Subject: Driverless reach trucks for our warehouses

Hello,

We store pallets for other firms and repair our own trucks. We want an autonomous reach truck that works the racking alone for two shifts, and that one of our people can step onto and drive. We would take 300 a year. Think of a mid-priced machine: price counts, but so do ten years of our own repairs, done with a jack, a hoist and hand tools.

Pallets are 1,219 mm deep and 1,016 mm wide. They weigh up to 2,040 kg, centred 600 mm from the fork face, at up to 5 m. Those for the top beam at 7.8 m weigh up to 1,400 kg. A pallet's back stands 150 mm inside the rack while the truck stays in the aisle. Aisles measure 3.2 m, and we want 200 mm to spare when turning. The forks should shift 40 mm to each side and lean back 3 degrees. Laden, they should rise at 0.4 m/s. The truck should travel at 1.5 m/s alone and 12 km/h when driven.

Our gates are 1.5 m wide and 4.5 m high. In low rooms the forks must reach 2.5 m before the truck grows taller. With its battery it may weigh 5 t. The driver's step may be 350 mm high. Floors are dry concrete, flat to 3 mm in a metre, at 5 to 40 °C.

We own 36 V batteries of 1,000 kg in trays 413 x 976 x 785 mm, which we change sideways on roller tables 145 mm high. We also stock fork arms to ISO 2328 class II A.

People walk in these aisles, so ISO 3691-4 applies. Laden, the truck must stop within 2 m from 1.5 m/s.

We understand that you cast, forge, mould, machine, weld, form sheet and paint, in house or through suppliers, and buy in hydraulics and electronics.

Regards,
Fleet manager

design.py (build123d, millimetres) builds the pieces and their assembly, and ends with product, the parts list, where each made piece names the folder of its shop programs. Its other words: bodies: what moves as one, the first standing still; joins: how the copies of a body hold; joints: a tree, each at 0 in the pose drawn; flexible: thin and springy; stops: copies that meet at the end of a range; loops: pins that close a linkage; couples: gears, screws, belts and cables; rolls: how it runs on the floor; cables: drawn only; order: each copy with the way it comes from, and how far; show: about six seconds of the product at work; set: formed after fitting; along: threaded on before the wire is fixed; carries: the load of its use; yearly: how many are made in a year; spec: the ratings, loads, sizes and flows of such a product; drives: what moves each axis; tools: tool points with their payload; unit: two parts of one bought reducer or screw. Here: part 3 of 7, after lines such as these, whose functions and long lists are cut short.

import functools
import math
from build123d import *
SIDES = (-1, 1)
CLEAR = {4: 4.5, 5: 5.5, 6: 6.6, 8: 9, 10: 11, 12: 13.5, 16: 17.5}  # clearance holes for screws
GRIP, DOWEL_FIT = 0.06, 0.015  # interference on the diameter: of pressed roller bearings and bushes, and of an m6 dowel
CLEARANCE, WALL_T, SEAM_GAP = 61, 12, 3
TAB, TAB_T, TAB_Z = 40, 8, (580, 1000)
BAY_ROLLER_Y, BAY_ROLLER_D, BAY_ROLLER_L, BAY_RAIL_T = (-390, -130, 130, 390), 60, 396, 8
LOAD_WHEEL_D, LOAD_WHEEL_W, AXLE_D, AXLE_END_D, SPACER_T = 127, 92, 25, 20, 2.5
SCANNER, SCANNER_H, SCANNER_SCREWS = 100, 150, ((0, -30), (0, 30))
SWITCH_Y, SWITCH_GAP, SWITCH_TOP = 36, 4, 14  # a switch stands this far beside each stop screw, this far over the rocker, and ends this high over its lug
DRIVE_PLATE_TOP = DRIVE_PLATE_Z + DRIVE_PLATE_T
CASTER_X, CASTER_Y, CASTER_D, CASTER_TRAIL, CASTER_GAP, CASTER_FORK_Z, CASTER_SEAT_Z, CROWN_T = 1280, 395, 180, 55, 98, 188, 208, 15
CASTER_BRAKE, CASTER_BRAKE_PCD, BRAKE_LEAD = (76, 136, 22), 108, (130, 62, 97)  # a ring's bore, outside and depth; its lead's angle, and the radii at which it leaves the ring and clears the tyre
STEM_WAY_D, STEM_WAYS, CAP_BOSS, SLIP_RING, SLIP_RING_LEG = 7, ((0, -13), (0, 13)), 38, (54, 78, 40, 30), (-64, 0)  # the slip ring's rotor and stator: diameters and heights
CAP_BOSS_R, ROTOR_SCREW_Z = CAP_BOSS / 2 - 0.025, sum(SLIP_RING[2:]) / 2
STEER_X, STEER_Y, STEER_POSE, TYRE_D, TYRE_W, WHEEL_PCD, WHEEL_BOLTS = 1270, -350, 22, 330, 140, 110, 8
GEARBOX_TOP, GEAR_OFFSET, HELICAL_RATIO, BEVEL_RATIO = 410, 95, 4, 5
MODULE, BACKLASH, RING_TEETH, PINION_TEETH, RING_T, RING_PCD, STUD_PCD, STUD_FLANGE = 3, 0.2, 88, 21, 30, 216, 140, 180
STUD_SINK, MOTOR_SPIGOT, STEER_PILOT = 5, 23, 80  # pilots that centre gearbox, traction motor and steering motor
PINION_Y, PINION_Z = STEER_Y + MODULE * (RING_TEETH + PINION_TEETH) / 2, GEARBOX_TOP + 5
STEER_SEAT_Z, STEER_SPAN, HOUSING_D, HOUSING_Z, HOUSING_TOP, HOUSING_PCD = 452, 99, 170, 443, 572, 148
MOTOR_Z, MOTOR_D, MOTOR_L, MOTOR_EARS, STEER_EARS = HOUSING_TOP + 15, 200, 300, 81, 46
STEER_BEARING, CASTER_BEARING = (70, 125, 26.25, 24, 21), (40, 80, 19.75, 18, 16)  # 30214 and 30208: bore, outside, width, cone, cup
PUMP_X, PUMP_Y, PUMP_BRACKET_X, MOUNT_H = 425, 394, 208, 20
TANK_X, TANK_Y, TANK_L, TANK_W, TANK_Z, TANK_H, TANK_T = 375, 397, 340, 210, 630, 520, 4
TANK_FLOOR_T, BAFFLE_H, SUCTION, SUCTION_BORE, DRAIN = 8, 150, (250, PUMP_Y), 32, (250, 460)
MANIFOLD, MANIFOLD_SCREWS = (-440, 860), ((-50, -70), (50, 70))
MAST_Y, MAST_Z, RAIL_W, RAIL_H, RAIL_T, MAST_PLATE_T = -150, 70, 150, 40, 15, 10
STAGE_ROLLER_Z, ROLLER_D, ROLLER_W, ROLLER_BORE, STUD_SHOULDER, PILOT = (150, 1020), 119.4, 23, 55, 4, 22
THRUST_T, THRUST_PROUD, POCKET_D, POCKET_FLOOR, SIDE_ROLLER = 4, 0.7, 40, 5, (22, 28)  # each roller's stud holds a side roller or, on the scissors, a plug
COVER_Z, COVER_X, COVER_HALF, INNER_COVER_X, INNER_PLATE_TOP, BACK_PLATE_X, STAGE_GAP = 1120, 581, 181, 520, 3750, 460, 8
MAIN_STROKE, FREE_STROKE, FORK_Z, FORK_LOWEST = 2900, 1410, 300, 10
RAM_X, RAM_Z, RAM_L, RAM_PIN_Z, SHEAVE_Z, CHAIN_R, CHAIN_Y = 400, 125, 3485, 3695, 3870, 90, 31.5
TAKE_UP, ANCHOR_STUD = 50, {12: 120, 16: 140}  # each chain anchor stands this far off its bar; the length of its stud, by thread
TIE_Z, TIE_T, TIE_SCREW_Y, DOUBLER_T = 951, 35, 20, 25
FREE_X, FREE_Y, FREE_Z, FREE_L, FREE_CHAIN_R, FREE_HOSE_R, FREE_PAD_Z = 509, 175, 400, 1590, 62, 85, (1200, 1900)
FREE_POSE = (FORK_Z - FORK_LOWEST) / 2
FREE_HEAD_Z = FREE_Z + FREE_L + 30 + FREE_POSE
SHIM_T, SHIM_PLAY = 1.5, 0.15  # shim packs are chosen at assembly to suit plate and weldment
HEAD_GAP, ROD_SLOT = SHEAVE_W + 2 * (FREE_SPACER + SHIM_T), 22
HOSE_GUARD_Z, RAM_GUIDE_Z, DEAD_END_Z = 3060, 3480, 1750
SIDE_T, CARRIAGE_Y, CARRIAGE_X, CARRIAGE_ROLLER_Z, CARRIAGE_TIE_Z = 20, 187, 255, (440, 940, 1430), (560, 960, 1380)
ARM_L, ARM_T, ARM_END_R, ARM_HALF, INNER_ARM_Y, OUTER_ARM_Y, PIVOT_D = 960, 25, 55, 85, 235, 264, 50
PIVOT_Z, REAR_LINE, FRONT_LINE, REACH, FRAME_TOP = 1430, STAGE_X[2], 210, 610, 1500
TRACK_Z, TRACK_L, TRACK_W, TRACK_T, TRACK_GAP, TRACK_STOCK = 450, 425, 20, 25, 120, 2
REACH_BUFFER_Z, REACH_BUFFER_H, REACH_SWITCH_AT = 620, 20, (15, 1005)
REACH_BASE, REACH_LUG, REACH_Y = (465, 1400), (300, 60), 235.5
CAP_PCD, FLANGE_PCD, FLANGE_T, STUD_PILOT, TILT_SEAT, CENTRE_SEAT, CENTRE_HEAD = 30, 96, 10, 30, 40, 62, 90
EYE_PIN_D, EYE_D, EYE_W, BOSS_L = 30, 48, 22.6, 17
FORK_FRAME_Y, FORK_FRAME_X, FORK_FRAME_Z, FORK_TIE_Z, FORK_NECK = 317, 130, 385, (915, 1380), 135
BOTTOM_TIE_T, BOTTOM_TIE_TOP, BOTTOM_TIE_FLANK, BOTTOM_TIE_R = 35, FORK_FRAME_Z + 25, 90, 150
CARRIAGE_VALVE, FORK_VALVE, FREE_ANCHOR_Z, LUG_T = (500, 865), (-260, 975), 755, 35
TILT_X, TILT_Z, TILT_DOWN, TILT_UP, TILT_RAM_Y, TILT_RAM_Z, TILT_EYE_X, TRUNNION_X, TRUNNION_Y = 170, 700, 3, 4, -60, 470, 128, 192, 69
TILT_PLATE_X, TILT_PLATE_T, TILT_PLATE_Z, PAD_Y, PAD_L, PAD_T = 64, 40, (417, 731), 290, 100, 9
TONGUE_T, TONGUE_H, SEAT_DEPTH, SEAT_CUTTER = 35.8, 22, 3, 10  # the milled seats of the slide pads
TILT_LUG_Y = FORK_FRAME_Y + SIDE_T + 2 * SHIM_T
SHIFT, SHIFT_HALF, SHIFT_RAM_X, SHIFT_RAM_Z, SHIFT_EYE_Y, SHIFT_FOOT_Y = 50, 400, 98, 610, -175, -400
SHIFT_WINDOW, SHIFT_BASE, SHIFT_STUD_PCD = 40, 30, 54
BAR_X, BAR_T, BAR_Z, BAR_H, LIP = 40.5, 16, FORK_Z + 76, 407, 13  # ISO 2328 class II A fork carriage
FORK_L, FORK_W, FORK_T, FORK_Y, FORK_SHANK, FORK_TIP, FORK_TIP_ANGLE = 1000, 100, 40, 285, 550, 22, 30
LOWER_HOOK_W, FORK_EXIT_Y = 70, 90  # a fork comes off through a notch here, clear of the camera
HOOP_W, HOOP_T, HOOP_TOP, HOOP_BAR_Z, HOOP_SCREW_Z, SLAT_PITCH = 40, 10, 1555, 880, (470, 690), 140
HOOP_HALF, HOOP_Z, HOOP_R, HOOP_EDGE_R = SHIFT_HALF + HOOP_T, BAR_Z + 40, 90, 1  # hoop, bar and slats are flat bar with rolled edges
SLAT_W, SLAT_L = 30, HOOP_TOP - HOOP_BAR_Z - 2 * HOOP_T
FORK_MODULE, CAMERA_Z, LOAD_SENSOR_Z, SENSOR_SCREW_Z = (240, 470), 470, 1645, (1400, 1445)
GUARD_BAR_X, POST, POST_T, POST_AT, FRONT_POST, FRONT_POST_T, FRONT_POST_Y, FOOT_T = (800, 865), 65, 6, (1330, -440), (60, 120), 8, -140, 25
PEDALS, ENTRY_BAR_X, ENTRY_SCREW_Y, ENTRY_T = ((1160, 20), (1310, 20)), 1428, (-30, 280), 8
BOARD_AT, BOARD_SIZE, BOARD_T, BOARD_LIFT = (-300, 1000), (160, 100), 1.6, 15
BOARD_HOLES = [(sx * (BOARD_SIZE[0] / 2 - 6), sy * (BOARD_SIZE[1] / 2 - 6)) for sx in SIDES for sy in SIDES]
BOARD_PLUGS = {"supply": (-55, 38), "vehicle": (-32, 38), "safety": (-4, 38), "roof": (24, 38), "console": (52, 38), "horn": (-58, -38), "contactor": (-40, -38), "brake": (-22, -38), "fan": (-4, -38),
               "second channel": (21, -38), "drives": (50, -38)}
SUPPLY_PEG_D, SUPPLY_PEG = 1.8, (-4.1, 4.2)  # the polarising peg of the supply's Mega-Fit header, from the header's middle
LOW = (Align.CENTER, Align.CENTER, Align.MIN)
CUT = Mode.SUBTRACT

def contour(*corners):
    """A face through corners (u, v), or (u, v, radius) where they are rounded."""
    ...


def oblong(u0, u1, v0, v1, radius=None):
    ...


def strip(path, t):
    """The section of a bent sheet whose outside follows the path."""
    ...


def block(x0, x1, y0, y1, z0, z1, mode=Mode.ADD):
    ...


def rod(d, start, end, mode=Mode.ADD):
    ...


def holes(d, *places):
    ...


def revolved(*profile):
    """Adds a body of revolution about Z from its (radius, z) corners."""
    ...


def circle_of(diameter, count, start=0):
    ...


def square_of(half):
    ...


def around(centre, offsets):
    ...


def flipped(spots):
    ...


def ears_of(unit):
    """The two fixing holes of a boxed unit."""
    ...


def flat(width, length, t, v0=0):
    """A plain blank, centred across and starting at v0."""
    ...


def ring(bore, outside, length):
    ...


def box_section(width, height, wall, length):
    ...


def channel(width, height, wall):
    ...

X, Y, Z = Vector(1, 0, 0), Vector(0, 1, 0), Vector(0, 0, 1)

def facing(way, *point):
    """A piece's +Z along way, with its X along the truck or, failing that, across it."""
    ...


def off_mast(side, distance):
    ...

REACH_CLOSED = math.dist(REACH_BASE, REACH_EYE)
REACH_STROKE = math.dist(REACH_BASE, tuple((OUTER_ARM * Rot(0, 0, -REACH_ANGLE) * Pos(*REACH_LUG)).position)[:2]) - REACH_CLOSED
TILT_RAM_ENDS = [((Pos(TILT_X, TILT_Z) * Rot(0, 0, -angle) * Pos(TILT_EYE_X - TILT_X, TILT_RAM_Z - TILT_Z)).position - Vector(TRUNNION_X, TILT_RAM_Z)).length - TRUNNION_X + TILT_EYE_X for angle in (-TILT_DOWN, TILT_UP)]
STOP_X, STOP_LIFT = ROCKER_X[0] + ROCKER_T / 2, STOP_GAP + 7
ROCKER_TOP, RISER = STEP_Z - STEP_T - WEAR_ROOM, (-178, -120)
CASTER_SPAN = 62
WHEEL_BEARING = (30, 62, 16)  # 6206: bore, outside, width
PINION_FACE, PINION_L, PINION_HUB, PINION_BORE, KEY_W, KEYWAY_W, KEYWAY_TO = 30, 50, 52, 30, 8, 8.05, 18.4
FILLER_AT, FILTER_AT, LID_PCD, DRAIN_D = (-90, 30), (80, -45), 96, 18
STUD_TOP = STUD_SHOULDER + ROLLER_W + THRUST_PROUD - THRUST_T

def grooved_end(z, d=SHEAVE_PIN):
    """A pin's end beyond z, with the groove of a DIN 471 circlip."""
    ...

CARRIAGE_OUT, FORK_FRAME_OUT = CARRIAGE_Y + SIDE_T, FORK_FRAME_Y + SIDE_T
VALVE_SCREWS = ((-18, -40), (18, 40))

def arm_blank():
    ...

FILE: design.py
def make_outer_arm():
    with BuildPart() as arm:
        extrude(arm_blank(), ARM_T)
        with Locations(REACH_LUG):
            Cylinder(32, ARM_T, align=LOW)
        holes(PIVOT_D + 5, (0, 0), (ARM_L / 2, 0))
        holes(PILOT, (ARM_L, 0))
        holes(EYE_PIN_D, REACH_LUG)
    return arm.part


def make_inner_arm():
    with BuildPart() as arm:
        extrude(arm_blank(), ARM_T)
        holes(PIVOT_D + 5, (0, 0))
        holes(CENTRE_SEAT, (ARM_L / 2, 0))
        holes(PILOT, (ARM_L, 0))
        holes(25, ARM_TIE_AT)  # vents the tube
    return arm.part


ARM_TIE, ARM_TIE_AT = (140, 60, 6), (160, -25)
SHIMMED = SHIM_T + SHIM_PLAY


def make_arm_tie():
    return box_section(*ARM_TIE, 2 * INNER_ARM_Y)


def pivot_stud(shoulder, *root):
    """A journal for an outer arm, on a root of (radius, z) corners that ends at its shoulder."""
    r, top = PIVOT_D / 2 - 0.03, shoulder + ARM_T + 2 * SHIMMED
    with BuildPart() as stud:
        revolved((0, root[0][1]), *root, (root[-1][0], shoulder), (r, shoulder), (r, top - 1), (r - 1, top), (0, top))
        for x, y in circle_of(CAP_PCD, 3):
            rod(8, (x, y, top), (x, y, top - 20), CUT)
    return stud.part


def make_top_stud():
    return pivot_stud(OUTER_ARM_Y - CARRIAGE_OUT - DOUBLER_T - SHIMMED, (13.9, -15), (14.9, -14), (14.9, 0), (38, 0))


def make_centre_stud():  # its shank fills a bored seat through the inner arm, and its head is welded all round behind it
    head, back = CENTRE_HEAD / 2, -ARM_T - FLANGE_T
    return pivot_stud(OUTER_ARM_Y - INNER_ARM_Y - ARM_T - SHIMMED, (head - 1, back), (head, back + 1), (head, -ARM_T), (CENTRE_SEAT / 2 - 0.03, -ARM_T))


def make_pivot_cap():
    with BuildPart() as cap:
        Cylinder(40, TAB_T, align=LOW)
        holes(CLEAR[8], *circle_of(CAP_PCD, 3))
    return cap.part


EYE_TOP, EYE_PIN_R = BOSS_L + EYE_W + 0.4, EYE_PIN_D / 2 - 0.01


def make_ram_stud():
    with BuildPart() as stud:
        revolved((0, -15), (PILOT / 2 - 1.1, -15), (PILOT / 2 - 0.1, -14), (PILOT / 2 - 0.1, 0), (21, 0), (21, BOSS_L), (EYE_PIN_R, BOSS_L), *grooved_end(EYE_TOP, EYE_PIN_D))
    return stud.part


def make_ram_boss():
    return ring(EYE_PIN_D, EYE_D, BOSS_L)


def make_reach_pin():
    head = -ARM_T - 0.2
    with BuildPart() as pin:
        revolved((0, head - 5), (18, head - 5), (19, head - 4), (19, head), (EYE_PIN_R, head), *grooved_end(EYE_TOP, EYE_PIN_D))
    return pin.part


def flanged_pin(flange, screws, screw, *steps):
    """A pin under a flange that lies from z = 0 up; steps are (diameter, depth)."""
    t, profile, z = FLANGE_T, [], 0
    for d, depth in steps:
        profile += [(d / 2, z), (d / 2, 1 - depth), (d / 2 - 1, -depth)]
        z = -depth
    with BuildPart() as pin:
        revolved((0, t), (flange / 2 - 1, t), (flange / 2, t - 1), (flange / 2, 0), *profile, (0, z))
        holes(CLEAR[screw], *screws)
    return pin.part


PIN_SHOULDER, PIN_SPIGOT, TILT_PIN_D = FORK_FRAME_OUT - INNER_ARM_Y - ARM_T - SHIMMED, 69.92, TILT_SEAT - 0.05
TILT_PIN_SHORT = 2  # its tip stays inside the fork side, which a scissor roller sweeps
PIN_L, TILT_PIN_L, TILT_SCREWS = PIN_SHOULDER + ARM_T + 2 * SHIMMED, 2 * (SIDE_T + SHIM_T) - TILT_PIN_SHORT, circle_of(62, 4, 45)


def make_fork_pivot_pin():
    return flanged_pin(120, circle_of(FLANGE_PCD, 3, 90), 10, (PIN_SPIGOT, PIN_SHOULDER), (PIVOT_D - 0.06, PIN_L))


def make_tilt_pin():  # two carry the tilt plate, and two are the tilt ram's trunnions
    return flanged_pin(80, TILT_SCREWS, 8, (TILT_PIN_D, TILT_PIN_L))


# Fork carriage, tilt and sideshift

WORK_LAMP_X, SIGNAL_LAMP_Y = 240, MAST_Y - 300


def make_fork_side():
    rear, neck = FRONT_LINE + 85, FORK_FRAME_X + FORK_NECK
    with BuildPart() as plate:
        extrude(contour((FORK_FRAME_X + 18, FORK_FRAME_Z), (rear, FORK_FRAME_Z, 15), (rear, 1000, 300), (neck, 1180, 300), (neck, 1290, 150), (rear - 12, 1380, 50), (rear - 12, FRAME_TOP, 12),
                        (FORK_FRAME_X, FRAME_TOP), (FORK_FRAME_X, TRACK_Z), (FORK_FRAME_X + 18, TRACK_Z - 12)), SIDE_T)
        holes(70, (FRONT_LINE, PIVOT_Z))
        holes(10, *around((FRONT_LINE, PIVOT_Z), circle_of(FLANGE_PCD, 3, 0)))
        holes(44, (TILT_X, TILT_Z))
        holes(14, *around((TRUNNION_X, TILT_RAM_Z), TILT_SCREWS))  # reach the trunnions' screws
        holes(6, *around(FORK_MODULE, ears_of("module")))
        rod(10, (WORK_LAMP_X, FRAME_TOP, SIDE_T / 2), (WORK_LAMP_X, FRAME_TOP - 22, SIDE_T / 2), CUT)
    return plate.part


def make_fork_top_tie():
    with BuildPart() as tie:
        add(flat(2 * FORK_FRAME_Y, 120, SIDE_T))
        rod(10, (SIGNAL_LAMP_Y - MAST_Y, 120, SIDE_T / 2), (SIGNAL_LAMP_Y - MAST_Y, 98, SIDE_T / 2), CUT)
    return tie.part


def make_fork_middle_tie():
    with BuildPart() as tie:
        add(flat(2 * FORK_FRAME_Y, 120, SIDE_T))
        holes(8, *around((FORK_VALVE[0] - MAST_Y, FORK_VALVE[1] - FORK_TIE_Z[0]), flipped(VALVE_SCREWS)))
    return tie.part


def make_fork_bottom_tie():  # takes the tilt ram's thrust; it widens between the carriage's sides by long, rounded flanks
    front, neck, half = FORK_FRAME_X + SIDE_T, CARRIAGE_X - 6, CARRIAGE_Y - 8
    with BuildPart() as tie:
        extrude(contour((front, -FORK_FRAME_Y), (neck, -FORK_FRAME_Y), (neck, -half, BOTTOM_TIE_R), (278, BOTTOM_TIE_FLANK - half), (278, half - BOTTOM_TIE_FLANK), (neck, half, BOTTOM_TIE_R),
                        (neck, FORK_FRAME_Y), (front, FORK_FRAME_Y)), BOTTOM_TIE_T)
    return tie.part


def make_fork_upright():  # its back meets a reach buffer
    front, foot, back = FORK_FRAME_X + SIDE_T, BOTTOM_TIE_TOP, CARRIAGE_X - REACH_BUFFER_H
    with BuildPart() as upright:
        extrude(contour((front, foot), (245, foot), (245, 520, 60), (back, 575, 60), (back, REACH_BUFFER_Z + 40, 60), (front + 45, FORK_TIE_Z[0] + 110, 15), (front, FORK_TIE_Z[0] + 110)), SIDE_T)
        holes(TILT_SEAT, (TRUNNION_X, TILT_RAM_Z))
        holes(8, *around((TRUNNION_X, TILT_RAM_Z), TILT_SCREWS))
    return upright.part


TILT_BACK = TILT_PLATE_X + TILT_PLATE_T
SHIFT_FOOT_SCREWS = [(SHIFT_FOOT_Y, SHIFT_RAM_Z + dz) for dz in (-64, 64)]
SHIFT_STUD_SCREWS = circle_of(SHIFT_STUD_PCD, 4, 45)
SHIFT_STUD_TOP = SHIFT_RAM_X - BAR_X - BAR_T + EYE_W / 2 + 0.2


def tilt_blank():
    """The tilt plate as it is flame cut and tapped."""
    low, high = TILT_PLATE_Z
    with BuildPart() as plate:
        extrude(oblong(off_mast(-1, TILT_LUG_Y + SIDE_T), SHIFT_HALF + 10, low - SEAT_DEPTH, high + SEAT_DEPTH, 10), TILT_PLATE_T)
        extrude(oblong(SHIFT_FOOT_Y - SHIFT_BASE - 5, SHIFT_EYE_Y + SHIFT + SHIFT_WINDOW, SHIFT_RAM_Z - SHIFT_WINDOW, SHIFT_RAM_Z + SHIFT_WINDOW, 12), TILT_PLATE_T, mode=CUT)
        extrude(oblong(-45, 140, 570, 680, 30), TILT_PLATE_T, mode=CUT)
        holes(16, *SHIFT_FOOT_SCREWS)
    return plate.part


SEAT_L, PAD_HOLE_DEPTH = PAD_L + 0.4, 18


def make_tilt_plate():  # a tongue is milled for each slide pad, so that the plate's thickness as rolled doesn't count
    with BuildPart() as plate:
        add(tilt_blank())
        for y in (-PAD_Y, PAD_Y):
            for side, z in zip(SIDES, TILT_PLATE_Z):
                with BuildSketch(Plane((y, z - side * TONGUE_H, TILT_PLATE_T / 2), x_dir=X, z_dir=Y * side)), GridLocations(0, TONGUE_T + SEAT_CUTTER, 1, 2):
                    SlotCenterToCenter(SEAT_L, SEAT_CUTTER)
                extrude(amount=TONGUE_H + SEAT_DEPTH, mode=CUT)
                block(y - SEAT_L / 2, y + SEAT_L / 2, z, z + side * SEAT_DEPTH, 0, TILT_PLATE_T, CUT)
                rod(6, (y, z, TILT_PLATE_T / 2), (y, z - side * PAD_HOLE_DEPTH, TILT_PLATE_T / 2), CUT)
    return plate.part


def make_tilt_lug():
    with BuildPart() as lug:
        extrude(contour((TILT_BACK, 438), (TILT_BACK + 22, 438), (TILT_X + 47, TILT_Z - 25, 40), (TILT_X + 47, TILT_Z + 47, 40), (TILT_X - 25, TILT_Z + 47, 20), (TILT_BACK + 25, TILT_Z + 10), (TILT_BACK, TILT_Z + 10)), SIDE_T)
        holes(TILT_SEAT, (TILT_X, TILT_Z))
        holes(8, *around((TILT_X, TILT_Z), TILT_SCREWS))
    return lug.part


def make_tilt_ear():
    with BuildPart() as ear:
        extrude(contour((TILT_BACK, TILT_RAM_Z - 32), (TILT_EYE_X + 25, TILT_RAM_Z - 26, 20), (TILT_EYE_X + 25, TILT_RAM_Z + 26, 20), (TILT_BACK, TILT_RAM_Z + 40)), SIDE_T)
        holes(EYE_PIN_D, (TILT_EYE_X, TILT_RAM_Z))
    return ear.part


EAR_Y, TILT_EYE_W = 21, 40
EYE_PIN_L = 2 * (EAR_Y + SIDE_T) + 0.5


def make_tilt_eye_pin():
    with BuildPart() as pin:
        revolved((0, -5), (18, -5), (19, -4), (19, 0), (EYE_PIN_R, 0), *grooved_end(EYE_PIN_L, EYE_PIN_D))
    return pin.part


PAD_SECTION = (TONGUE_T + 0.2 + 2 * PAD_T, 30, PAD_T)
HOOK_PLAY, PAD_SINK, PAD_SUNK = 3, 16.4, 1.48  # the keepers' play; the countersink, and how deep a pad's screw lies in it
HOOK_L, HOOK_SLOT, HOOK_LIP, HOOK_T, KEEPER_T, HOOK_LAND, HOOK_ROOT_R = 220, 56, (12, 25), 20, 12, 2, 2  # the lip's thickness and height; the land under the weld's bevel


def make_slide_pad():
    with BuildPart() as pad:
        extrude(channel(*PAD_SECTION), PAD_L / 2, both=True)
        chamfer(pad.edges().filter_by(Axis.Z).group_by(Axis.Y)[0], HOOK_ROOT_R)
        with Locations(Plane.XZ):
            CounterSinkHole(CLEAR[6] / 2, PAD_SINK / 2, counter_sink_angle=90)
    return pad.part


def hook_block(t):
    """A hook from solid bar, along Z. Its root is bevelled at 45 degrees on the pad's side, for a full-penetration weld that lies flush; a fillet backs it."""
    width, bevel = HOOK_SLOT + HOOK_LIP[0], t - HOOK_LAND
    with BuildPart() as hook:
        extrude(contour((0, -t), (width, -t), (width, HOOK_LIP[1]), (HOOK_SLOT, HOOK_LIP[1]), (HOOK_SLOT, 0, HOOK_ROOT_R), (bevel, 0), (0, -bevel)), HOOK_L / 2, both=True)
    return hook.part


def make_slide_hook():  # two of these carry the forks and their load
    return hook_block(HOOK_T)


def make_slide_keeper():  # two of these keep the shift plate from swinging out when the forks are set down
    return hook_block(KEEPER_T)


def make_shift_plate():
    top = BAR_Z + BAR_H
    with BuildPart() as plate:
        extrude(oblong(-SHIFT_HALF, SHIFT_HALF, BAR_Z, top), BAR_T)
        with BuildSketch():
            with Locations(*((s * (FORK_Y + k * 55), top) for s in SIDES for k in range(-2, 2))):
                RectangleRounded(17, 2 * LIP, 4)  # the fork latches' notches
            with Locations(*((s * FORK_EXIT_Y, BAR_Z) for s in SIDES)):
                RectangleRounded(LOWER_HOOK_W + 6, 2 * LIP + 3, 4)  # let the forks' lower hooks out
            add(oblong(-40, 135, 575, 675, 30))
        extrude(amount=BAR_T, mode=CUT)
        holes(EYE_PIN_D, (SHIFT_EYE_Y, SHIFT_RAM_Z))
        holes(8, *around((SHIFT_EYE_Y, SHIFT_RAM_Z), SHIFT_STUD_SCREWS))
        holes(6, *around((0, CAMERA_Z), ears_of("camera")))
        for s in SIDES:
            for z in HOOP_SCREW_Z:
                rod(10, (s * SHIFT_HALF, z, BAR_T / 2), (s * (SHIFT_HALF - 28), z, BAR_T / 2), CUT)
    return plate.part


def make_shift_stud():
    shoulder = SHIFT_STUD_TOP - EYE_W - 0.4
    with BuildPart() as stud:
        revolved((0, -14), (EYE_PIN_R - 1, -14), (EYE_PIN_R, -13), (EYE_PIN_R, 0), (36, 0), (36, FLANGE_T), (19, FLANGE_T), (19, shoulder), (EYE_PIN_R, shoulder), *grooved_end(SHIFT_STUD_TOP, EYE_PIN_D))
        holes(CLEAR[8], *SHIFT_STUD_SCREWS)
    return stud.part


LATCH_X, HOOK_TOP = BAR_X + BAR_T / 2, BAR_Z + BAR_H + 32
HOOP_X = LATCH_X + 12 - HOOP_W


def make_backrest_hoop():
    half = HOOP_HALF
    with BuildPart() as hoop:
        extrude(strip([(half, HOOP_Z), (half, HOOP_TOP, HOOP_R), (-half, HOOP_TOP, HOOP_R), (-half, HOOP_Z)], HOOP_T), HOOP_W)
        fillet([edge for edge in hoop.edges().filter_by(Plane.XY) if edge.length > 2 * HOOP_T], HOOP_EDGE_R)
        for z in HOOP_SCREW_Z:
            rod(CLEAR[10], (-half, z, LATCH_X - HOOP_X), (half, z, LATCH_X - HOOP_X), CUT)
        for z in SENSOR_SCREW_Z:
            rod(8, (-half, z, HOOP_W / 2), (0, z, HOOP_W / 2), CUT)
    return hoop.part


def make_sensor_bracket():
    with BuildPart() as bracket:
        extrude(oblong(-HOOP_W / 2, HOOP_W / 2, SENSOR_SCREW_Z[0] - 18, LOAD_SENSOR_Z + 68, 8), TAB_T)
        holes(CLEAR[8], *((0, z) for z in SENSOR_SCREW_Z))
        holes(6, *around((0, LOAD_SENSOR_Z), ears_of("load")))
    return bracket.part


def make_backrest_bar():
    with BuildPart() as bar:
        add(flat(2 * SHIFT_HALF, HOOP_W, HOOP_T))
        fillet(bar.edges().filter_by(Axis.X), HOOP_EDGE_R)
    return bar.part


def make_backrest_slat():
    with BuildPart() as slat:
        add(flat(SLAT_W, SLAT_L, TAB_T))
        fillet(slat.edges().filter_by(Axis.Y), HOOP_EDGE_R)
    return slat.part


def make_distribution_board():
    with BuildPart() as board:
        Box(*BOARD_SIZE, BOARD_T, align=LOW)
        holes(4.3, *BOARD_HOLES)
        holes(SUPPLY_PEG_D, *around(BOARD_PLUGS["supply"], [SUPPLY_PEG]))
    return board.part


# Bought parts: fasteners, bearings and wheels

# Screws are class 10.9 and nuts class 10; all but the screws of covers and gates go in with threadlocker
SOCKET, BUTTON, SUNK, GRUB = "ISO4762", "ISO7380", "ISO10642", "ISO4026"
HEADS = {SOCKET: {4: (7, 4), 6: (10, 6), 8: (13, 8), 10: (16, 10), 12: (18, 12), 16: (24, 16)}, BUTTON: {4: (7.6, 2.2), 5: (9.5, 2.75), 6: (10.5, 3.3), 8: (14, 4.4), 10: (17.5, 5.5)}}
PITCH = {4: 0.7, 5: 0.8, 6: 1, 8: 1.25, 10: 1.5, 12: 1.75, 16: 2, 18: 1.5, 20: 2.5, 22: 1.5}
SCREWS = {  # count, standard, diameter, length
    "Gate screw": (2, BUTTON, 6, 16), "Door screw": (2, BUTTON, 8, 12), "Cover screw": (3, BUTTON, 8, 12), "Clip screw": (3, BUTTON, 8, 12), "Shield screw": (2, BUTTON, 8, 16), "Pump cover screw": (2, BUTTON, 6, 12),
    "Deck screw": (4, BUTTON, 5, 12), "Console screw": (6, BUTTON, 5, 12), "Housing screw": (8, BUTTON, 6, 12), "Lid screw": (2, BUTTON, 6, 16), "Leg scanner screw": (4, BUTTON, 6, 20),
    "Rear scanner screw": (2, BUTTON, 6, 20), "Board screw": (4, BUTTON, 4, 8), "Lamp screw": (3, BUTTON, 10, 20), "Mirror screw": (1, BUTTON, 10, 25),
    "Pad screw": (4, SUNK, 6, 16), "Axle screw": (2, GRUB, 8, 16), "Bogie screw": (4, GRUB, 6, 16), "Stop screw": (2, GRUB, 16, 60), "Pinion screw": (1, GRUB, 6, 10),
    "Rocker screw": (2, SOCKET, 10, 20), "Caster screw": (1, SOCKET, 12, 70), "Stud screw": (6, SOCKET, 12, 40), "Ring gear screw": (6, SOCKET, 10, 45), "Clamp screw": (4, SOCKET, 8, 25),
    "Adapter screw": (4, SOCKET, 8, 30), "Traction motor screw": (4, SOCKET, 10, 25), "Brake screw": (3, SOCKET, 8, 70), "Steering motor screw": (4, SOCKET, 8, 25), "Wheel bolt": (WHEEL_BOLTS, SOCKET, 12, 30),
    "Pump screw": (4, SOCKET, 8, 20), "Tank screw": (4, SOCKET, 8, 30), "Tank lid screw": (4, SOCKET, 6, 16), "Manifold screw": (2, SOCKET, 10, 70), "Encoder screw": (2, SOCKET, 6, 12),
    "Inverter screw": (8, SOCKET, 6, 20), "Wall unit screw": (4, SOCKET, 6, 12), "Shelf unit screw": (8, SOCKET, 6, 12), "Roof unit screw": (4, SOCKET, 6, 10), "Pedal screw": (4, SOCKET, 6, 12),
    "Terminal screw": (2, SOCKET, 6, 20), "Module screw": (2, SOCKET, 6, 12), "Camera screw": (2, SOCKET, 6, 12), "Fan screw": (2, SOCKET, 4, 45), "Post screw": (8, SOCKET, 16, 45),
    "Mast foot screw": (4, SOCKET, 16, 45), "Mast tie screw": (2, SOCKET, 16, 60), "Main ram screw": (1, SOCKET, 16, 45), "Crosshead screw": (4, SOCKET, 10, 40), "Ram head screw": (2, SOCKET, 12, 45),
    "Free ram screw": (8, SOCKET, 12, 25), "Free head screw": (1, SOCKET, 12, 40), "Carriage stop screw": (2, SOCKET, 16, 25), "Cap screw": (12, SOCKET, 8, 20), "Pivot pin screw": (6, SOCKET, 10, 25), "Tilt pin screw": (16, SOCKET, 8, 25),
    "Carriage valve screw": (2, SOCKET, 8, 45), "Fork valve screw": (2, SOCKET, 8, 45), "Shift ram screw": (2, SOCKET, 16, 35), "Shift stud screw": (4, SOCKET, 8, 20), "Wire screw": (1, SOCKET, 8, 12),
    "Hoop screw": (4, SOCKET, 10, 30), "Bracket screw": (2, BUTTON, 8, 16), "Sensor screw": (2, SOCKET, 6, 12),
    "Pump flange screw": (2, SOCKET, 10, 30), "Power unit screw": (6, SOCKET, 6, 10), "Switch screw": (4, SOCKET, 6, 12), "Reach switch screw": (2, SOCKET, 6, 16),
    "Screen screw": (5, BUTTON, 8, 20), "Control screw": (8, SOCKET, 6, 20), "Caster brake screw": (4, SOCKET, 10, 35), "Slip ring screw": (1, SOCKET, 6, 25), "Rotor screw": (1, GRUB, 4, 8)}

MOTOR_FLANGE_T, BRAKE_H, BRAKE_PCD, GEAR_MOTOR_FLANGE_T, MANIFOLD_T, PUMP_FLANGE_T, INVERTER_BASE_T = 12, 55, 140, 12, 60, 12, 12
VALVE, VALVE_T, VALVE_GRIP = 110, 40, 31

DISC_Y, DISC_T, HUB_FLANGE_T, PANEL_NUT_H = -62, 16, 18, 6
RAM_CAP, PISTON_L, PAD_REACH = 40, 60, COVER_X - FREE_X
FREE_PADS = [(dy, z - FREE_Z + dz) for z in FREE_PAD_Z for dy, dz in square_of(25)]
TRUNNION_HALF, PUMP_PCD = TRUNNION_Y - 2 * SHIM_T, 106.4  # SAE A two-bolt flange


def stud(d, length, z=0):
    return [(True, d, (0, 0, z), (0, 0, z - length))]


def sockets(d, spots, z, depth):
    return [(False, d, (u, v, z), (u, v, z - depth)) for u, v in spots]


CENTRE = [(0, 0)]
THREADS = {  # of the bought parts: male or not, diameter, from, to
    "Safety scanner": sockets(6, SCANNER_SCREWS, 0, 14), "Line lamp": sockets(10, CENTRE, 0, 20), "Spot lamp": sockets(10, CENTRE, 0, 20),
    "Gearbox": sockets(12, circle_of(STUD_PCD, 6, 30), GEARBOX_TOP - STUD_SINK, 20) + sockets(10, circle_of(RING_PCD, 6), GEARBOX_TOP, 20),
    "Gearbox axle": sockets(12, circle_of(WHEEL_PCD, WHEEL_BOLTS), DISC_Y + DISC_T, -HUB_FLANGE_T), "Traction motor": sockets(8, circle_of(BRAKE_PCD, 3), MOTOR_L, 18),
    "Pump mount": stud(8, 10) + sockets(8, CENTRE, MOUNT_H, 10), "Gate buffer": stud(8, 8), "Reach buffer": stud(8, 20), "Pump motor": sockets(10, circle_of(PUMP_PCD, 2, 90), 0, -20), "Standoff": stud(4, 8) + sockets(4, CENTRE, BOARD_LIFT, 9),
    "Main ram barrel": sockets(16, CENTRE, 0, -26), "Free ram barrel": [(False, 12, (PAD_REACH, y, z), (PAD_REACH - 16, y, z)) for y, z in FREE_PADS],
    "Free ram rod": sockets(12, CENTRE, FREE_HEAD_Z - FREE_Z, 26), "Fork": [(False, 20, (LATCH_X, HOOK_TOP, FORK_W / 2), (LATCH_X, BAR_Z + BAR_H, FORK_W / 2))],
    "Main chain anchor": stud(12, ANCHOR_STUD[12]), "Free chain anchor": stud(16, ANCHOR_STUD[16]), "Entry bar screw": stud(8, 13),
    "Fork latch": stud(20, 30), "Work lamp": stud(10, 15), "Signal lamp": stud(10, 15), "Panel nut": sockets(22, CENTRE, 0, -PANEL_NUT_H),
    "Caster brake": sockets(10, circle_of(CASTER_BRAKE_PCD, 2), 0, 19), "Drain plug": stud(DRAIN_D, 12), "Stop switch": stud(12, STOP_LIFT + LUG_T - SWITCH_GAP),
    "Slip ring rotor": [(False, 4, (SLIP_RING[0] / 2, 0, ROTOR_SCREW_Z), (CAP_BOSS / 2, 0, ROTOR_SCREW_Z))],
    **{name: stud(22, 16) for name in ("Stop button", "Key switch", "Reset button", "Beacon", "Display", "Status lamp", "Ceiling camera")}}


def threaded(name):
    for male, d, start, end in THREADS[name]:
        rod(d, start, end, Mode.ADD if male else CUT)


def hexagon(across, z0, z1, mode=Mode.ADD):
    extrude(Plane.XY.offset(z0) * contour(*circle_of(across / math.cos(math.pi / 6), 6)), z1 - z0, mode=mode)


@functools.cache
def make_screw(name):
    _, standard, d, length = SCREWS[name]
    head, height = HEADS.get(standard, {}).get(d, (d, 0))
    with BuildPart() as screw:
        if standard == BUTTON:
            revolved((0, -length), (d / 2, -length), (d / 2, 0), (head / 2, 0), (head / 2, 0.25 * height), (0.42 * d, height), (0, height))
        elif standard == SUNK:
            revolved((0, -length), (d / 2, -length), (d / 2, -0.62 * d), (1.12 * d, 0), (0, 0))
        else:
            rod(d, (0, 0, 0), (0, 0, -length))
        if standard == SOCKET:
            Cylinder(head / 2, height, align=LOW)
        hexagon((0.8 if standard == SOCKET else 0.55) * d, height - 0.35 * d, height, CUT)
    return screw.part


NUTS = {12: (18, 10.8, 6), 16: (24, 14.8, 8)}  # across flats, and the heights of ISO 4032 and ISO 4035


def make_nut(d, across, height):
    with BuildPart() as nut:
        hexagon(across, 0, height)
        Hole(d / 2)
    return nut.part


def make_full_nut(d):
    return make_nut(d, *NUTS[d][:2])


def make_thin_nut(d):
    return make_nut(d, *NUTS[d][::2])


SPLIT_PINS, SPLIT_PIN_UP = {12: (3.2, 20), 16: (4, 25)}, 7  # ISO 1234 by the stud that it locks: hole and length; how far up the stud it sits


def make_split_pin(stud_d):
    hole, length = SPLIT_PINS[stud_d]
    d, leg = hole - 0.4, length - stud_d - 1
    with BuildPart() as pin:
        rod(d, (0, 0, 0.6 * d), (0, 0, -stud_d - 1.5))
        with Locations(facing(Y, 0, 0, 1.1 * d)):
            Cylinder(d, d - 0.2)
            Cylinder(0.45 * d, d, mode=CUT)
        for s in SIDES:
            rod(d / 2, (0, 0, -stud_d - 0.8), (s * leg * math.sin(math.pi / 3), 0, -stud_d - 0.8 - leg / 2))
    return pin.part


def make_shoulder_screw():
    with BuildPart() as screw:
        threaded("Entry bar screw")
        revolved((0, 0), (4.99, 0), (4.99, 2 * ENTRY_T), (8, 2 * ENTRY_T), (8, 2 * ENTRY_T + 7, 0.8), (0, 2 * ENTRY_T + 7))
        hexagon(5, 2 * ENTRY_T + 3, 2 * ENTRY_T + 7, CUT)
    return screw.part


def make_dowel(d, length):
    with BuildPart() as pin:
        Cylinder(d / 2, length, align=LOW)
    return pin.part


def make_bush(bore, outside, length):  # chamfered, to lead it in; a stepped mandrel presses it flush
    r, lead = (outside + GRIP) / 2, 0.5
    with BuildPart() as bush:
        revolved((bore / 2 + lead, 0), (r - lead, 0), (r, 2 * lead), (r, length - 2 * lead), (r - lead, length), (bore / 2 + lead, length), (bore / 2, length - lead), (bore / 2, lead))
    return bush.part


def make_grommet(hole, panel):
    r, bore, lip = hole / 2, hole / 2 - 2, min(0.57 * hole, hole / 2 + 1.5)
    with BuildPart() as grommet:
        revolved((bore, -2), (lip, -2), (lip, 0), (r, 0), (r, panel), (lip, panel), (lip, panel + 2), (bore, panel + 2))
    return grommet.part


def make_tube_plug():
    with BuildPart() as plug:
        extrude(oblong(-FRONT_POST[0] / 2, FRONT_POST[0] / 2, -FRONT_POST[1] / 2, FRONT_POST[1] / 2, 2 * FRONT_POST_T), 4)
        with Locations((0, 0, -16)):
            add(box_section(*(size - 2 * FRONT_POST_T + GRIP for size in FRONT_POST), FRONT_POST_T / 2, 16))
    return plug.part


def make_circlip(groove, outside, t):
    with BuildPart() as clip:
        add(ring(groove, outside, t))
        block(0, outside, -2, 2, 0, t, CUT)
    return clip.part


def raceway(bearing, z):
    return (bearing[0] + bearing[1]) / 4 + 0.12 * (bearing[1] - bearing[0]) + (z - bearing[2] / 2) * math.tan(math.radians(15))


def make_bearing_cup(bearing):
    _, outside, _, _, cup = bearing
    with BuildPart() as race:
        revolved((raceway(bearing, 0), 0), (outside / 2, 0), (outside / 2, cup), (raceway(bearing, cup), cup))
    return race.part


def make_bearing_cone(bearing):
    bore, outside, width, cone, cup = bearing
    rib = bore / 2 + 0.2 * (outside - bore)
    with BuildPart() as race:
        revolved((bore / 2, width - cone), (raceway(bearing, width - cone) - 0.05, width - cone), (raceway(bearing, cup) - 0.05, cup), (rib, width - 1), (rib, width), (bore / 2, width))
    return race.part


def make_lip_seal():
    with BuildPart() as seal:
        revolved((45, 0), (62.5, 0), (62.5, 8), (59, 8), (59, 3), (48, 3), (48, 7), (45, 7))
    return seal.part


def make_mast_roller():
    with BuildPart() as roller:
        revolved((ROLLER_BORE / 2, 0), (ROLLER_D / 2, 0, 1), (ROLLER_D / 2, ROLLER_W, 1), (ROLLER_BORE / 2, ROLLER_W))
    return roller.part


def make_side_roller():  # a needle roller in a round body, as in a combined bearing; drawn as one solid
    (d, length), r = SIDE_ROLLER, (POCKET_D + GRIP) / 2
    axis = STUD_TOP + THRUST_T - d / 2
    with BuildPart() as insert:
        revolved((0, POCKET_FLOOR), (r - 1, POCKET_FLOOR), (r, POCKET_FLOOR + 1), (r, STUD_TOP), (0, STUD_TOP))
        rod(d, (-length / 2, 0, axis), (length / 2, 0, axis))
    return insert.part


def make_wheel(d):
    half, seat, bore = LOAD_WHEEL_W / 2, LOAD_WHEEL_W / 2 - WHEEL_BEARING[2], WHEEL_BEARING[1] / 2 - 0.01  # M7 seats for 6206
    with BuildPart() as wheel:
        revolved((27, -seat), (bore, -seat), (bore, -half), (d / 2, -half, 6), (d / 2, half, 6), (bore, half), (bore, seat), (27, seat))
    return wheel.part


def make_caster_wheel():  # a brake lies in each face, and presses on the web
    bore, outside, depth = CASTER_BRAKE
    with BuildPart() as wheel:
        add(make_wheel(CASTER_D))
        with Locations(*(turn * Pos(0, 0, CASTER_GAP / 2 - depth - 0.3) for turn in (Pos(), Rot(180, 0, 0)))):
            add(ring(bore - 2, outside + 2, depth), mode=CUT)
    return wheel.part


def make_caster_brake():
    with BuildPart() as brake:
        with Locations((0, 0, -CASTER_BRAKE[2])):
            add(ring(*CASTER_BRAKE))
        threaded("Caster brake")
    return brake.part


SLIP_RING_Z = CASTER_SEAT_Z + CASTER_SPAN + TAB_T


def make_slip_ring_rotor():  # a set screw in its collar holds it on the cap
    with BuildPart() as rotor:
        add(ring(CAP_BOSS, SLIP_RING[0], SLIP_RING[2]))
        rod(4, (0, 0, ROTOR_SCREW_Z), (SLIP_RING[0], 0, ROTOR_SCREW_Z), CUT)
    return rotor.part


def make_slip_ring_stator():  # its leg keeps it from turning
    (rotor, outside, _, height), leg = SLIP_RING, SLIP_RING_LEG[0]
    with BuildPart() as stator:
        add(ring(rotor + 0.1, outside, height))
        block(leg - 8, 2 - outside / 2, -8, 8, 0, 2)
        block(leg - 8, leg + 8, -8, 8, ROCKER_TOP - SLIP_RING_Z, 0)
        holes(CLEAR[6], SLIP_RING_LEG)
    return stator.part


def make_bay_roller():
    with BuildPart() as roller:
        Cylinder(BAY_ROLLER_D / 2, BAY_ROLLER_L - 1)
        Cylinder(8.5, BAY_ROLLER_L + 2 * BAY_RAIL_T)
    return roller.part


def make_rubber_mount(name, d, height):
    with BuildPart() as mount:
        Cylinder(d / 2, height, align=LOW)
        threaded(name)
    return mount.part


# Bought parts: the drive unit

RIM_R, HEAD_Z, MESH_Z = 135, 338, (357, 383)
SPLINE, SPLINE_Z = 21, (-20, 12)  # where the gearbox's quill meets the motor's shaft, from the motor's flange; drawn as a hexagon
PINION_R = GEAR_OFFSET / (HELICAL_RATIO + 1)
AXLE_Z = TYRE_D / 2


def make_drive_tyre():
    with BuildPart() as tyre:
        revolved((RIM_R, -TYRE_W / 2), (TYRE_D / 2, 6 - TYRE_W / 2, 10), (TYRE_D / 2, TYRE_W / 2 - 6, 10), (RIM_R, TYRE_W / 2))
    return tyre.part


def make_drive_wheel():
    half = TYRE_W / 2
    with BuildPart() as wheel:
        revolved((30.05, DISC_Y), (RIM_R - 22, DISC_Y, 6), (RIM_R - 12, -half), (RIM_R, -half), (RIM_R, half), (RIM_R - 10, half), (RIM_R - 14, DISC_Y + DISC_T, 10), (30.05, DISC_Y + DISC_T))
        holes(CLEAR[12], *circle_of(WHEEL_PCD, WHEEL_BOLTS))
    return wheel.part


def make_gearbox():
    wheel = GEAR_OFFSET - PINION_R
    with BuildPart() as case:
        rod(244, (0, 0, HEAD_Z), (0, 0, GEARBOX_TOP))
        rod(2 * wheel + 14, (0, GEAR_OFFSET, HEAD_Z), (0, GEAR_OFFSET, GEARBOX_TOP - 4))
        extrude(Plane.XY.offset(AXLE_Z) * oblong(-45, 45, TYRE_W / 2 + 3, 134, 12), HEAD_Z - AXLE_Z)
        rod(206, (0, -24, AXLE_Z), (0, 130, AXLE_Z))
        rod(2 * wheel + 3, (0, GEAR_OFFSET, MESH_Z[0] - 0.2), (0, GEAR_OFFSET, MESH_Z[1] + 0.2), CUT)  # oil rooms and bearing bores
        rod(2 * PINION_R + 0.1, (0, 0, HEAD_Z + 10), (0, 0, GEARBOX_TOP - 14.8), CUT)
        rod(25.1, (0, 0, HEAD_Z + 10), (0, 0, GEARBOX_TOP), CUT)
        rod(30.1, (0, GEAR_OFFSET, AXLE_Z + 60), (0, GEAR_OFFSET, GEARBOX_TOP - 10), CUT)
        rod(186, (0, 59.8, AXLE_Z), (0, 116, AXLE_Z), CUT)
        rod(60.1, (0, -24, AXLE_Z), (0, 124, AXLE_Z), CUT)
        rod(STUD_FLANGE, (0, 0, GEARBOX_TOP - STUD_SINK), (0, 0, GEARBOX_TOP), CUT)  # centres the steering stud
        threaded("Gearbox")
    return case.part


def make_gearbox_pinion():
    with BuildPart() as pinion:
        rod(2 * PINION_R, (0, 0, HEAD_Z + 10), (0, 0, GEARBOX_TOP - 15))
        rod(25, (0, 0, HEAD_Z + 10), (0, 0, MOTOR_Z + SPLINE_Z[0] - 1))
        hexagon(SPLINE - 0.05, MOTOR_Z + SPLINE_Z[0] - 1, MOTOR_Z + SPLINE_Z[1])
        chamfer(pinion.faces().sort_by(Axis.Z)[-1].edges(), 1.5)
    return pinion.part


def make_gearbox_countershaft():
    wheel = GEAR_OFFSET - PINION_R - 0.5
    with BuildPart() as shaft:
        revolved((0, AXLE_Z + 58), (13, AXLE_Z + 58), (17, AXLE_Z + 86), (15, AXLE_Z + 86), (15, MESH_Z[0]), (wheel, MESH_Z[0]), (wheel, MESH_Z[1]), (15, MESH_Z[1]), (15, GEARBOX_TOP - 11), (0, GEARBOX_TOP - 11))
    return shaft.part


def make_gearbox_axle():
    flange = DISC_Y + DISC_T
    with BuildPart() as axle:
        revolved((0, DISC_Y), (30, DISC_Y), (30, flange), (70, flange), (70, flange + HUB_FLANGE_T), (30, flange + HUB_FLANGE_T), (30, 60), (88, 60), (88, 77), (58, 81), (30, 81), (30, 123.8), (0, 123.8))
        threaded("Gearbox axle")
    return axle.part


def motor_case(flange_t, length, screw):
    half = MOTOR_EARS + 15
    extrude(oblong(-half, half, -half, half, 15), flange_t)
    revolved((0, 0), (MOTOR_D / 2, 0), (MOTOR_D / 2, 40), (MOTOR_D / 2 - 4, 44), (MOTOR_D / 2 - 4, length - 44), (MOTOR_D / 2, length - 40), (MOTOR_D / 2, length, 5), (0, length))
    holes(CLEAR[screw], *square_of(MOTOR_EARS))


MOTOR_TERMINALS = (MOTOR_D / 2 + 14, MOTOR_L - 45)  # the terminal block's reach and height


def make_traction_motor():
    with BuildPart() as case:
        motor_case(MOTOR_FLANGE_T, MOTOR_L, 10)
        block(-40, 40, -MOTOR_TERMINALS[0], 0, MOTOR_TERMINALS[1] - 22, MOTOR_TERMINALS[1] + 22)
        rod(HOUSING_PCD + 18, (0, 0, 0), (0, 0, 10), CUT)  # clears the adapter's screws
        spigot = STEER_BEARING[1] / 2 - 0.05  # centres the motor in the steering bearings' bore
        revolved((50, 10), (50, -MOTOR_SPIGOT), (spigot - 1, -MOTOR_SPIGOT), (spigot, 1 - MOTOR_SPIGOT), (spigot, 10))
        rod(36.1, (0, 0, 0), (0, 0, 20.2), CUT)
        rod(111, (0, 0, 39.8), (0, 0, MOTOR_L - 39.8), CUT)
        Hole(12.55)
        threaded("Traction motor")
    return case.part


def make_traction_rotor():
    with BuildPart() as rotor:
        rod(25, (0, 0, 0), (0, 0, MOTOR_L + BRAKE_H))
        rod(110, (0, 0, 40), (0, 0, MOTOR_L - 40))
        rod(36, (0, 0, SPLINE_Z[0]), (0, 0, 20))
        hexagon(SPLINE, SPLINE_Z[0], SPLINE_Z[1] + 2, CUT)
    return rotor.part


def make_brake():
    with BuildPart() as brake:
        revolved((12.7, 0), (80, 0), (80, 8), (62, 8), (62, 16), (80, 16), (80, BRAKE_H, 3), (30, BRAKE_H), (30, BRAKE_H + 30, 3), (0, BRAKE_H + 30), (0, BRAKE_H + 1), (12.7, BRAKE_H + 1))
        for x, y in circle_of(BRAKE_PCD, 3):
            rod(14, (x, y, 0), (x, y, BRAKE_H))
        holes(CLEAR[8], *circle_of(BRAKE_PCD, 3))
    return brake.part


STEERING_MOTOR_L = 300


def make_steering_motor():
    half = STEER_EARS + 10
    with BuildPart() as case:
        extrude(oblong(-half, half, -half, half, 10), GEAR_MOTOR_FLANGE_T)
        revolved((0, -8), (STEER_PILOT / 2 - 1, -8), (STEER_PILOT / 2 - 0.03, -7), (STEER_PILOT / 2 - 0.03, 0), (48, 0), (48, 120), (52, 124), (52, STEERING_MOTOR_L - 30, 4), (35, STEERING_MOTOR_L - 30), (35, STEERING_MOTOR_L, 4), (0, STEERING_MOTOR_L))
        rod(PINION_BORE + 0.1, (0, 0, -8), (0, 0, 50), CUT)
        holes(CLEAR[8], *square_of(STEER_EARS))
    return case.part


KEY_L, KEY_H, KEY_Z, KEY_SEAT = 40, 7, 5, PINION_BORE / 2 - 4


def make_steering_shaft():
    with BuildPart() as shaft:
        rod(PINION_BORE - 0.02, (0, 0, 0), (0, 0, DRIVE_PLATE_TOP - PINION_Z + 50))
        block(KEY_SEAT, PINION_BORE, -KEY_W / 2, KEY_W / 2, KEY_Z, KEY_Z + KEY_L, CUT)
    return shaft.part


def make_key():
    with BuildPart() as key:
        block(0, KEY_H, -KEY_W / 2, KEY_W / 2, 0, KEY_L)
    return key.part


# Bought parts: hydraulics

PUMP_L = 140


def make_pump_motor():
    with BuildPart() as case:
        motor_case(PUMP_FLANGE_T, MOTOR_L, 8)
        block(-40, 40, -MOTOR_D / 2 - 42, 0, MOTOR_TERMINALS[1] - 30, MOTOR_TERMINALS[1] + 30)
        threaded("Pump motor")
    return case.part


def make_gear_pump():
    with BuildPart() as pump:
        rod(132, (0, 0, 0), (0, 0, -PUMP_FLANGE_T))
        extrude(oblong(-44, 44, -52, 52, 22), -PUMP_L)
        holes(CLEAR[10], *circle_of(PUMP_PCD, 2))
    return pump.part


def valve_block(width, height, t, screws, screw, coils):
    extrude(oblong(-width / 2, width / 2, -height / 2, height / 2, 4), t)
    for x in coils:
        rod(32, (x, -height / 2, t / 2), (x, -height / 2 - 45, t / 2))  # solenoids
    holes(CLEAR[screw], *screws)


def make_manifold():
    with BuildPart() as valve:
        valve_block(126, 170, MANIFOLD_T, flipped(MANIFOLD_SCREWS), 10, (-40, 0, 40))
        rod(22, (30, -20, 0), (30, -20, MANIFOLD_T + 12))  # the load-pressure sensor
    return valve.part


def make_selector_valve():
    with BuildPart() as valve:
        valve_block(VALVE, VALVE, VALVE_T, flipped(VALVE_SCREWS), 8, (-33,))
        for u, v in flipped(VALVE_SCREWS):
            rod(15, (u, v, VALVE_GRIP), (u, v, VALVE_T), CUT)
    return valve.part


def make_filler_cap():
    with BuildPart() as cap:
        revolved((0, -200), (3, -200), (3, -90), (24, -90), (26, 0), (56, 0), (56, FLANGE_T), (28, FLANGE_T), (28, 24), (38, 24), (38, 56, 10), (0, 56))
        holes(CLEAR[6], *circle_of(LID_PCD, 2))
    return cap.part


SPIGOT_L, SEAL_T = 45, 1.5


def make_suction_spigot():
    return ring(SUCTION_BORE, SUCTION_BORE + 6, SPIGOT_L)


def make_drain_plug():  # DIN 908
    with BuildPart() as plug:
        Cylinder(11.5, 4, align=LOW)
        threaded("Drain plug")
        hexagon(8, -3.5, 4, CUT)
    return plug.part


def make_oil_filter():  # its down-pipe ends under the lowest level of the oil
    with BuildPart() as head:
        revolved((0, 50 - TANK_H), (16, 50 - TANK_H), (16, -170), (35, -170, 10), (35, 0), (56, 0), (56, FLANGE_T), (40, FLANGE_T), (40, 50, 6), (0, 50))
        holes(CLEAR[6], *circle_of(LID_PCD, 2))
    return head.part


def barrel(outside, bore, rod_d, ends, room):
    """A cylinder's tube between its ends, with the room that its piston runs in."""
    revolved((0, ends[0]), (outside / 2, ends[0]), (outside / 2, ends[1]), (rod_d / 2 + 0.05, ends[1]), (rod_d / 2 + 0.05, room[1]), (bore / 2, room[1]), (bore / 2, room[0]), (0, room[0]))


def piston_rod(bore, rod_d, foot, piston, top):
    revolved((0, foot), (bore / 2 - 0.05, foot), (bore / 2 - 0.05, foot + piston), (rod_d / 2, foot + piston), (rod_d / 2, top), (0, top))


def eye(z, outside, bore, width):
    rod(outside, (-width / 2, 0, z), (width / 2, 0, z))
    rod(bore, (-outside, 0, z), (outside, 0, z), CUT)


def make_main_ram_barrel():
    with BuildPart() as tube:
        barrel(90, 75, 60, (0, RAM_L), (RAM_CAP, RAM_CAP + PISTON_L + MAIN_STROKE))
        threaded("Main ram barrel")
    return tube.part


def make_main_ram_rod():
    pin = RAM_PIN_Z - RAM_Z
    with BuildPart() as ram:
        piston_rod(75, 60, RAM_CAP, PISTON_L, pin + 25)
        block(-40, 40, -ROD_SLOT / 2, ROD_SLOT / 2, pin - 25, pin + 25, CUT)
        rod(16, (0, -40, pin), (0, 40, pin), CUT)
    return ram.part


DEAD_END_H = 50


def make_free_ram_barrel():
    with BuildPart() as tube:
        for z in FREE_PAD_Z:
            block(0, PAD_REACH, -38, 38, z - FREE_Z - 40, z - FREE_Z + 40)
        block(-18, 18, 0, FREE_CHAIN_R + 18, DEAD_END_Z - FREE_Z - DEAD_END_H, DEAD_END_Z - FREE_Z)
        Cylinder(35, FREE_L, mode=CUT, align=LOW)
        barrel(82, 70, 55, (0, FREE_L), (RAM_CAP, RAM_CAP + PISTON_L + FREE_STROKE))
        rod(CLEAR[16], (0, FREE_CHAIN_R, 0), (0, FREE_CHAIN_R, FREE_L), CUT)
        threaded("Free ram barrel")
    return tube.part


def make_free_ram_rod():
    with BuildPart() as ram:
        piston_rod(70, 55, RAM_CAP + FREE_POSE, PISTON_L, FREE_HEAD_Z - FREE_Z)
        threaded("Free ram rod")
    return ram.part


def make_reach_ram_barrel():  # both ports are at its base, where it moves least; a steel pipe feeds the rod's end
    with BuildPart() as tube:
        barrel(50, 40, 20, (26, 200), (42.6, 43 + 25 + REACH_STROKE))
        rod(8, (0, -28, 40), (0, -28, 190))
        block(-EYE_W / 2, EYE_W / 2, -16, 16, 0, 26)
        eye(0, EYE_D, EYE_PIN_D + 0.05, EYE_W)
    return tube.part


def make_reach_ram_rod():
    with BuildPart() as ram:
        piston_rod(40, 20, 43, 25, REACH_CLOSED - 24)
        block(-EYE_W / 2, EYE_W / 2, -12, 12, REACH_CLOSED - 26, REACH_CLOSED)
        eye(REACH_CLOSED, EYE_D, EYE_PIN_D + 0.05, EYE_W)
    return ram.part


TILT_PISTON, TILT_PORTS = (-62, -37), 75


def make_tilt_ram_barrel():  # its ends are the tilt's stops
    with BuildPart() as tube:
        rod(58, (-TRUNNION_HALF, 0, 0), (TRUNNION_HALF, 0, 0))
        block(-25, 25, -TILT_PORTS, 0, -58, -8)  # the counterbalance valves
        Cylinder(44, 180, mode=CUT)
        barrel(95, 80, 40, (-88, 20), [face + end for face, end in zip(TILT_PISTON, TILT_RAM_ENDS)])
        for s in SIDES:
            rod(44, (s * (TRUNNION_HALF - SIDE_T - 0.5), 0, 0), (s * TRUNNION_HALF, 0, 0), CUT)
    return tube.part


def make_tilt_ram_rod():
    length = TRUNNION_X - TILT_EYE_X
    with BuildPart() as ram:
        piston_rod(80, 40, TILT_PISTON[0], TILT_PISTON[1] - TILT_PISTON[0], length - 25)
        block(-TILT_EYE_W / 2, TILT_EYE_W / 2, -14, 14, length - 26, length)
        eye(length, 46, EYE_PIN_D + 4, TILT_EYE_W)
    return ram.part


SHIFT_FOOT = TILT_BACK - SHIFT_RAM_X


def make_shift_ram_barrel():
    with BuildPart() as tube:
        block(SHIFT_FOOT, SHIFT_FOOT + WALL_T, -82, 82, -SHIFT_BASE, SHIFT_BASE)
        block(32, 55, -20, 20, 30, 110)  # the holding valves
        Cylinder(31, 2 * SHIFT_BASE, mode=CUT)
        barrel(70, 60, 30, (-SHIFT_BASE, 128), (-10, 10 + 2 * SHIFT))
        for _, z in SHIFT_FOOT_SCREWS:
            rod(CLEAR[16], (SHIFT_FOOT, z - SHIFT_RAM_Z, 0), (SHIFT_FOOT + WALL_T, z - SHIFT_RAM_Z, 0), CUT)
    return tube.part


def make_shift_ram_rod():
    length = SHIFT_EYE_Y - SHIFT_FOOT_Y
    with BuildPart() as ram:
        piston_rod(60, 30, SHIFT - 10, 20, length - 25)
        block(-EYE_W / 2, EYE_W / 2, -12, 12, length - 27, length)
        eye(length, EYE_D, EYE_PIN_D + 0.05, EYE_W)
    return ram.part


ANCHOR_H = 45


def make_chain_anchor(name, length, width):
    _, d, _, (_, _, tip) = THREADS[name][0]
    with BuildPart() as anchor:
        Box(length, width, ANCHOR_H, align=LOW)
        threaded(name)
        rod(SPLIT_PINS[d][0], (-d, 0, tip + SPLIT_PIN_UP), (d, 0, tip + SPLIT_PIN_UP), CUT)
    return anchor.part


def make_fork_latch():  # its sprung pin lifts out of the notch to move the fork; drawn as one solid
    with BuildPart() as latch:
        revolved((0, -43), (7, -43), (8, -42), (8, 0), (13, 0), (13, 8), (4, 8), (4, 18), (12, 20), (12, 32, 4), (0, 32))
        threaded("Fork latch")
    return latch.part
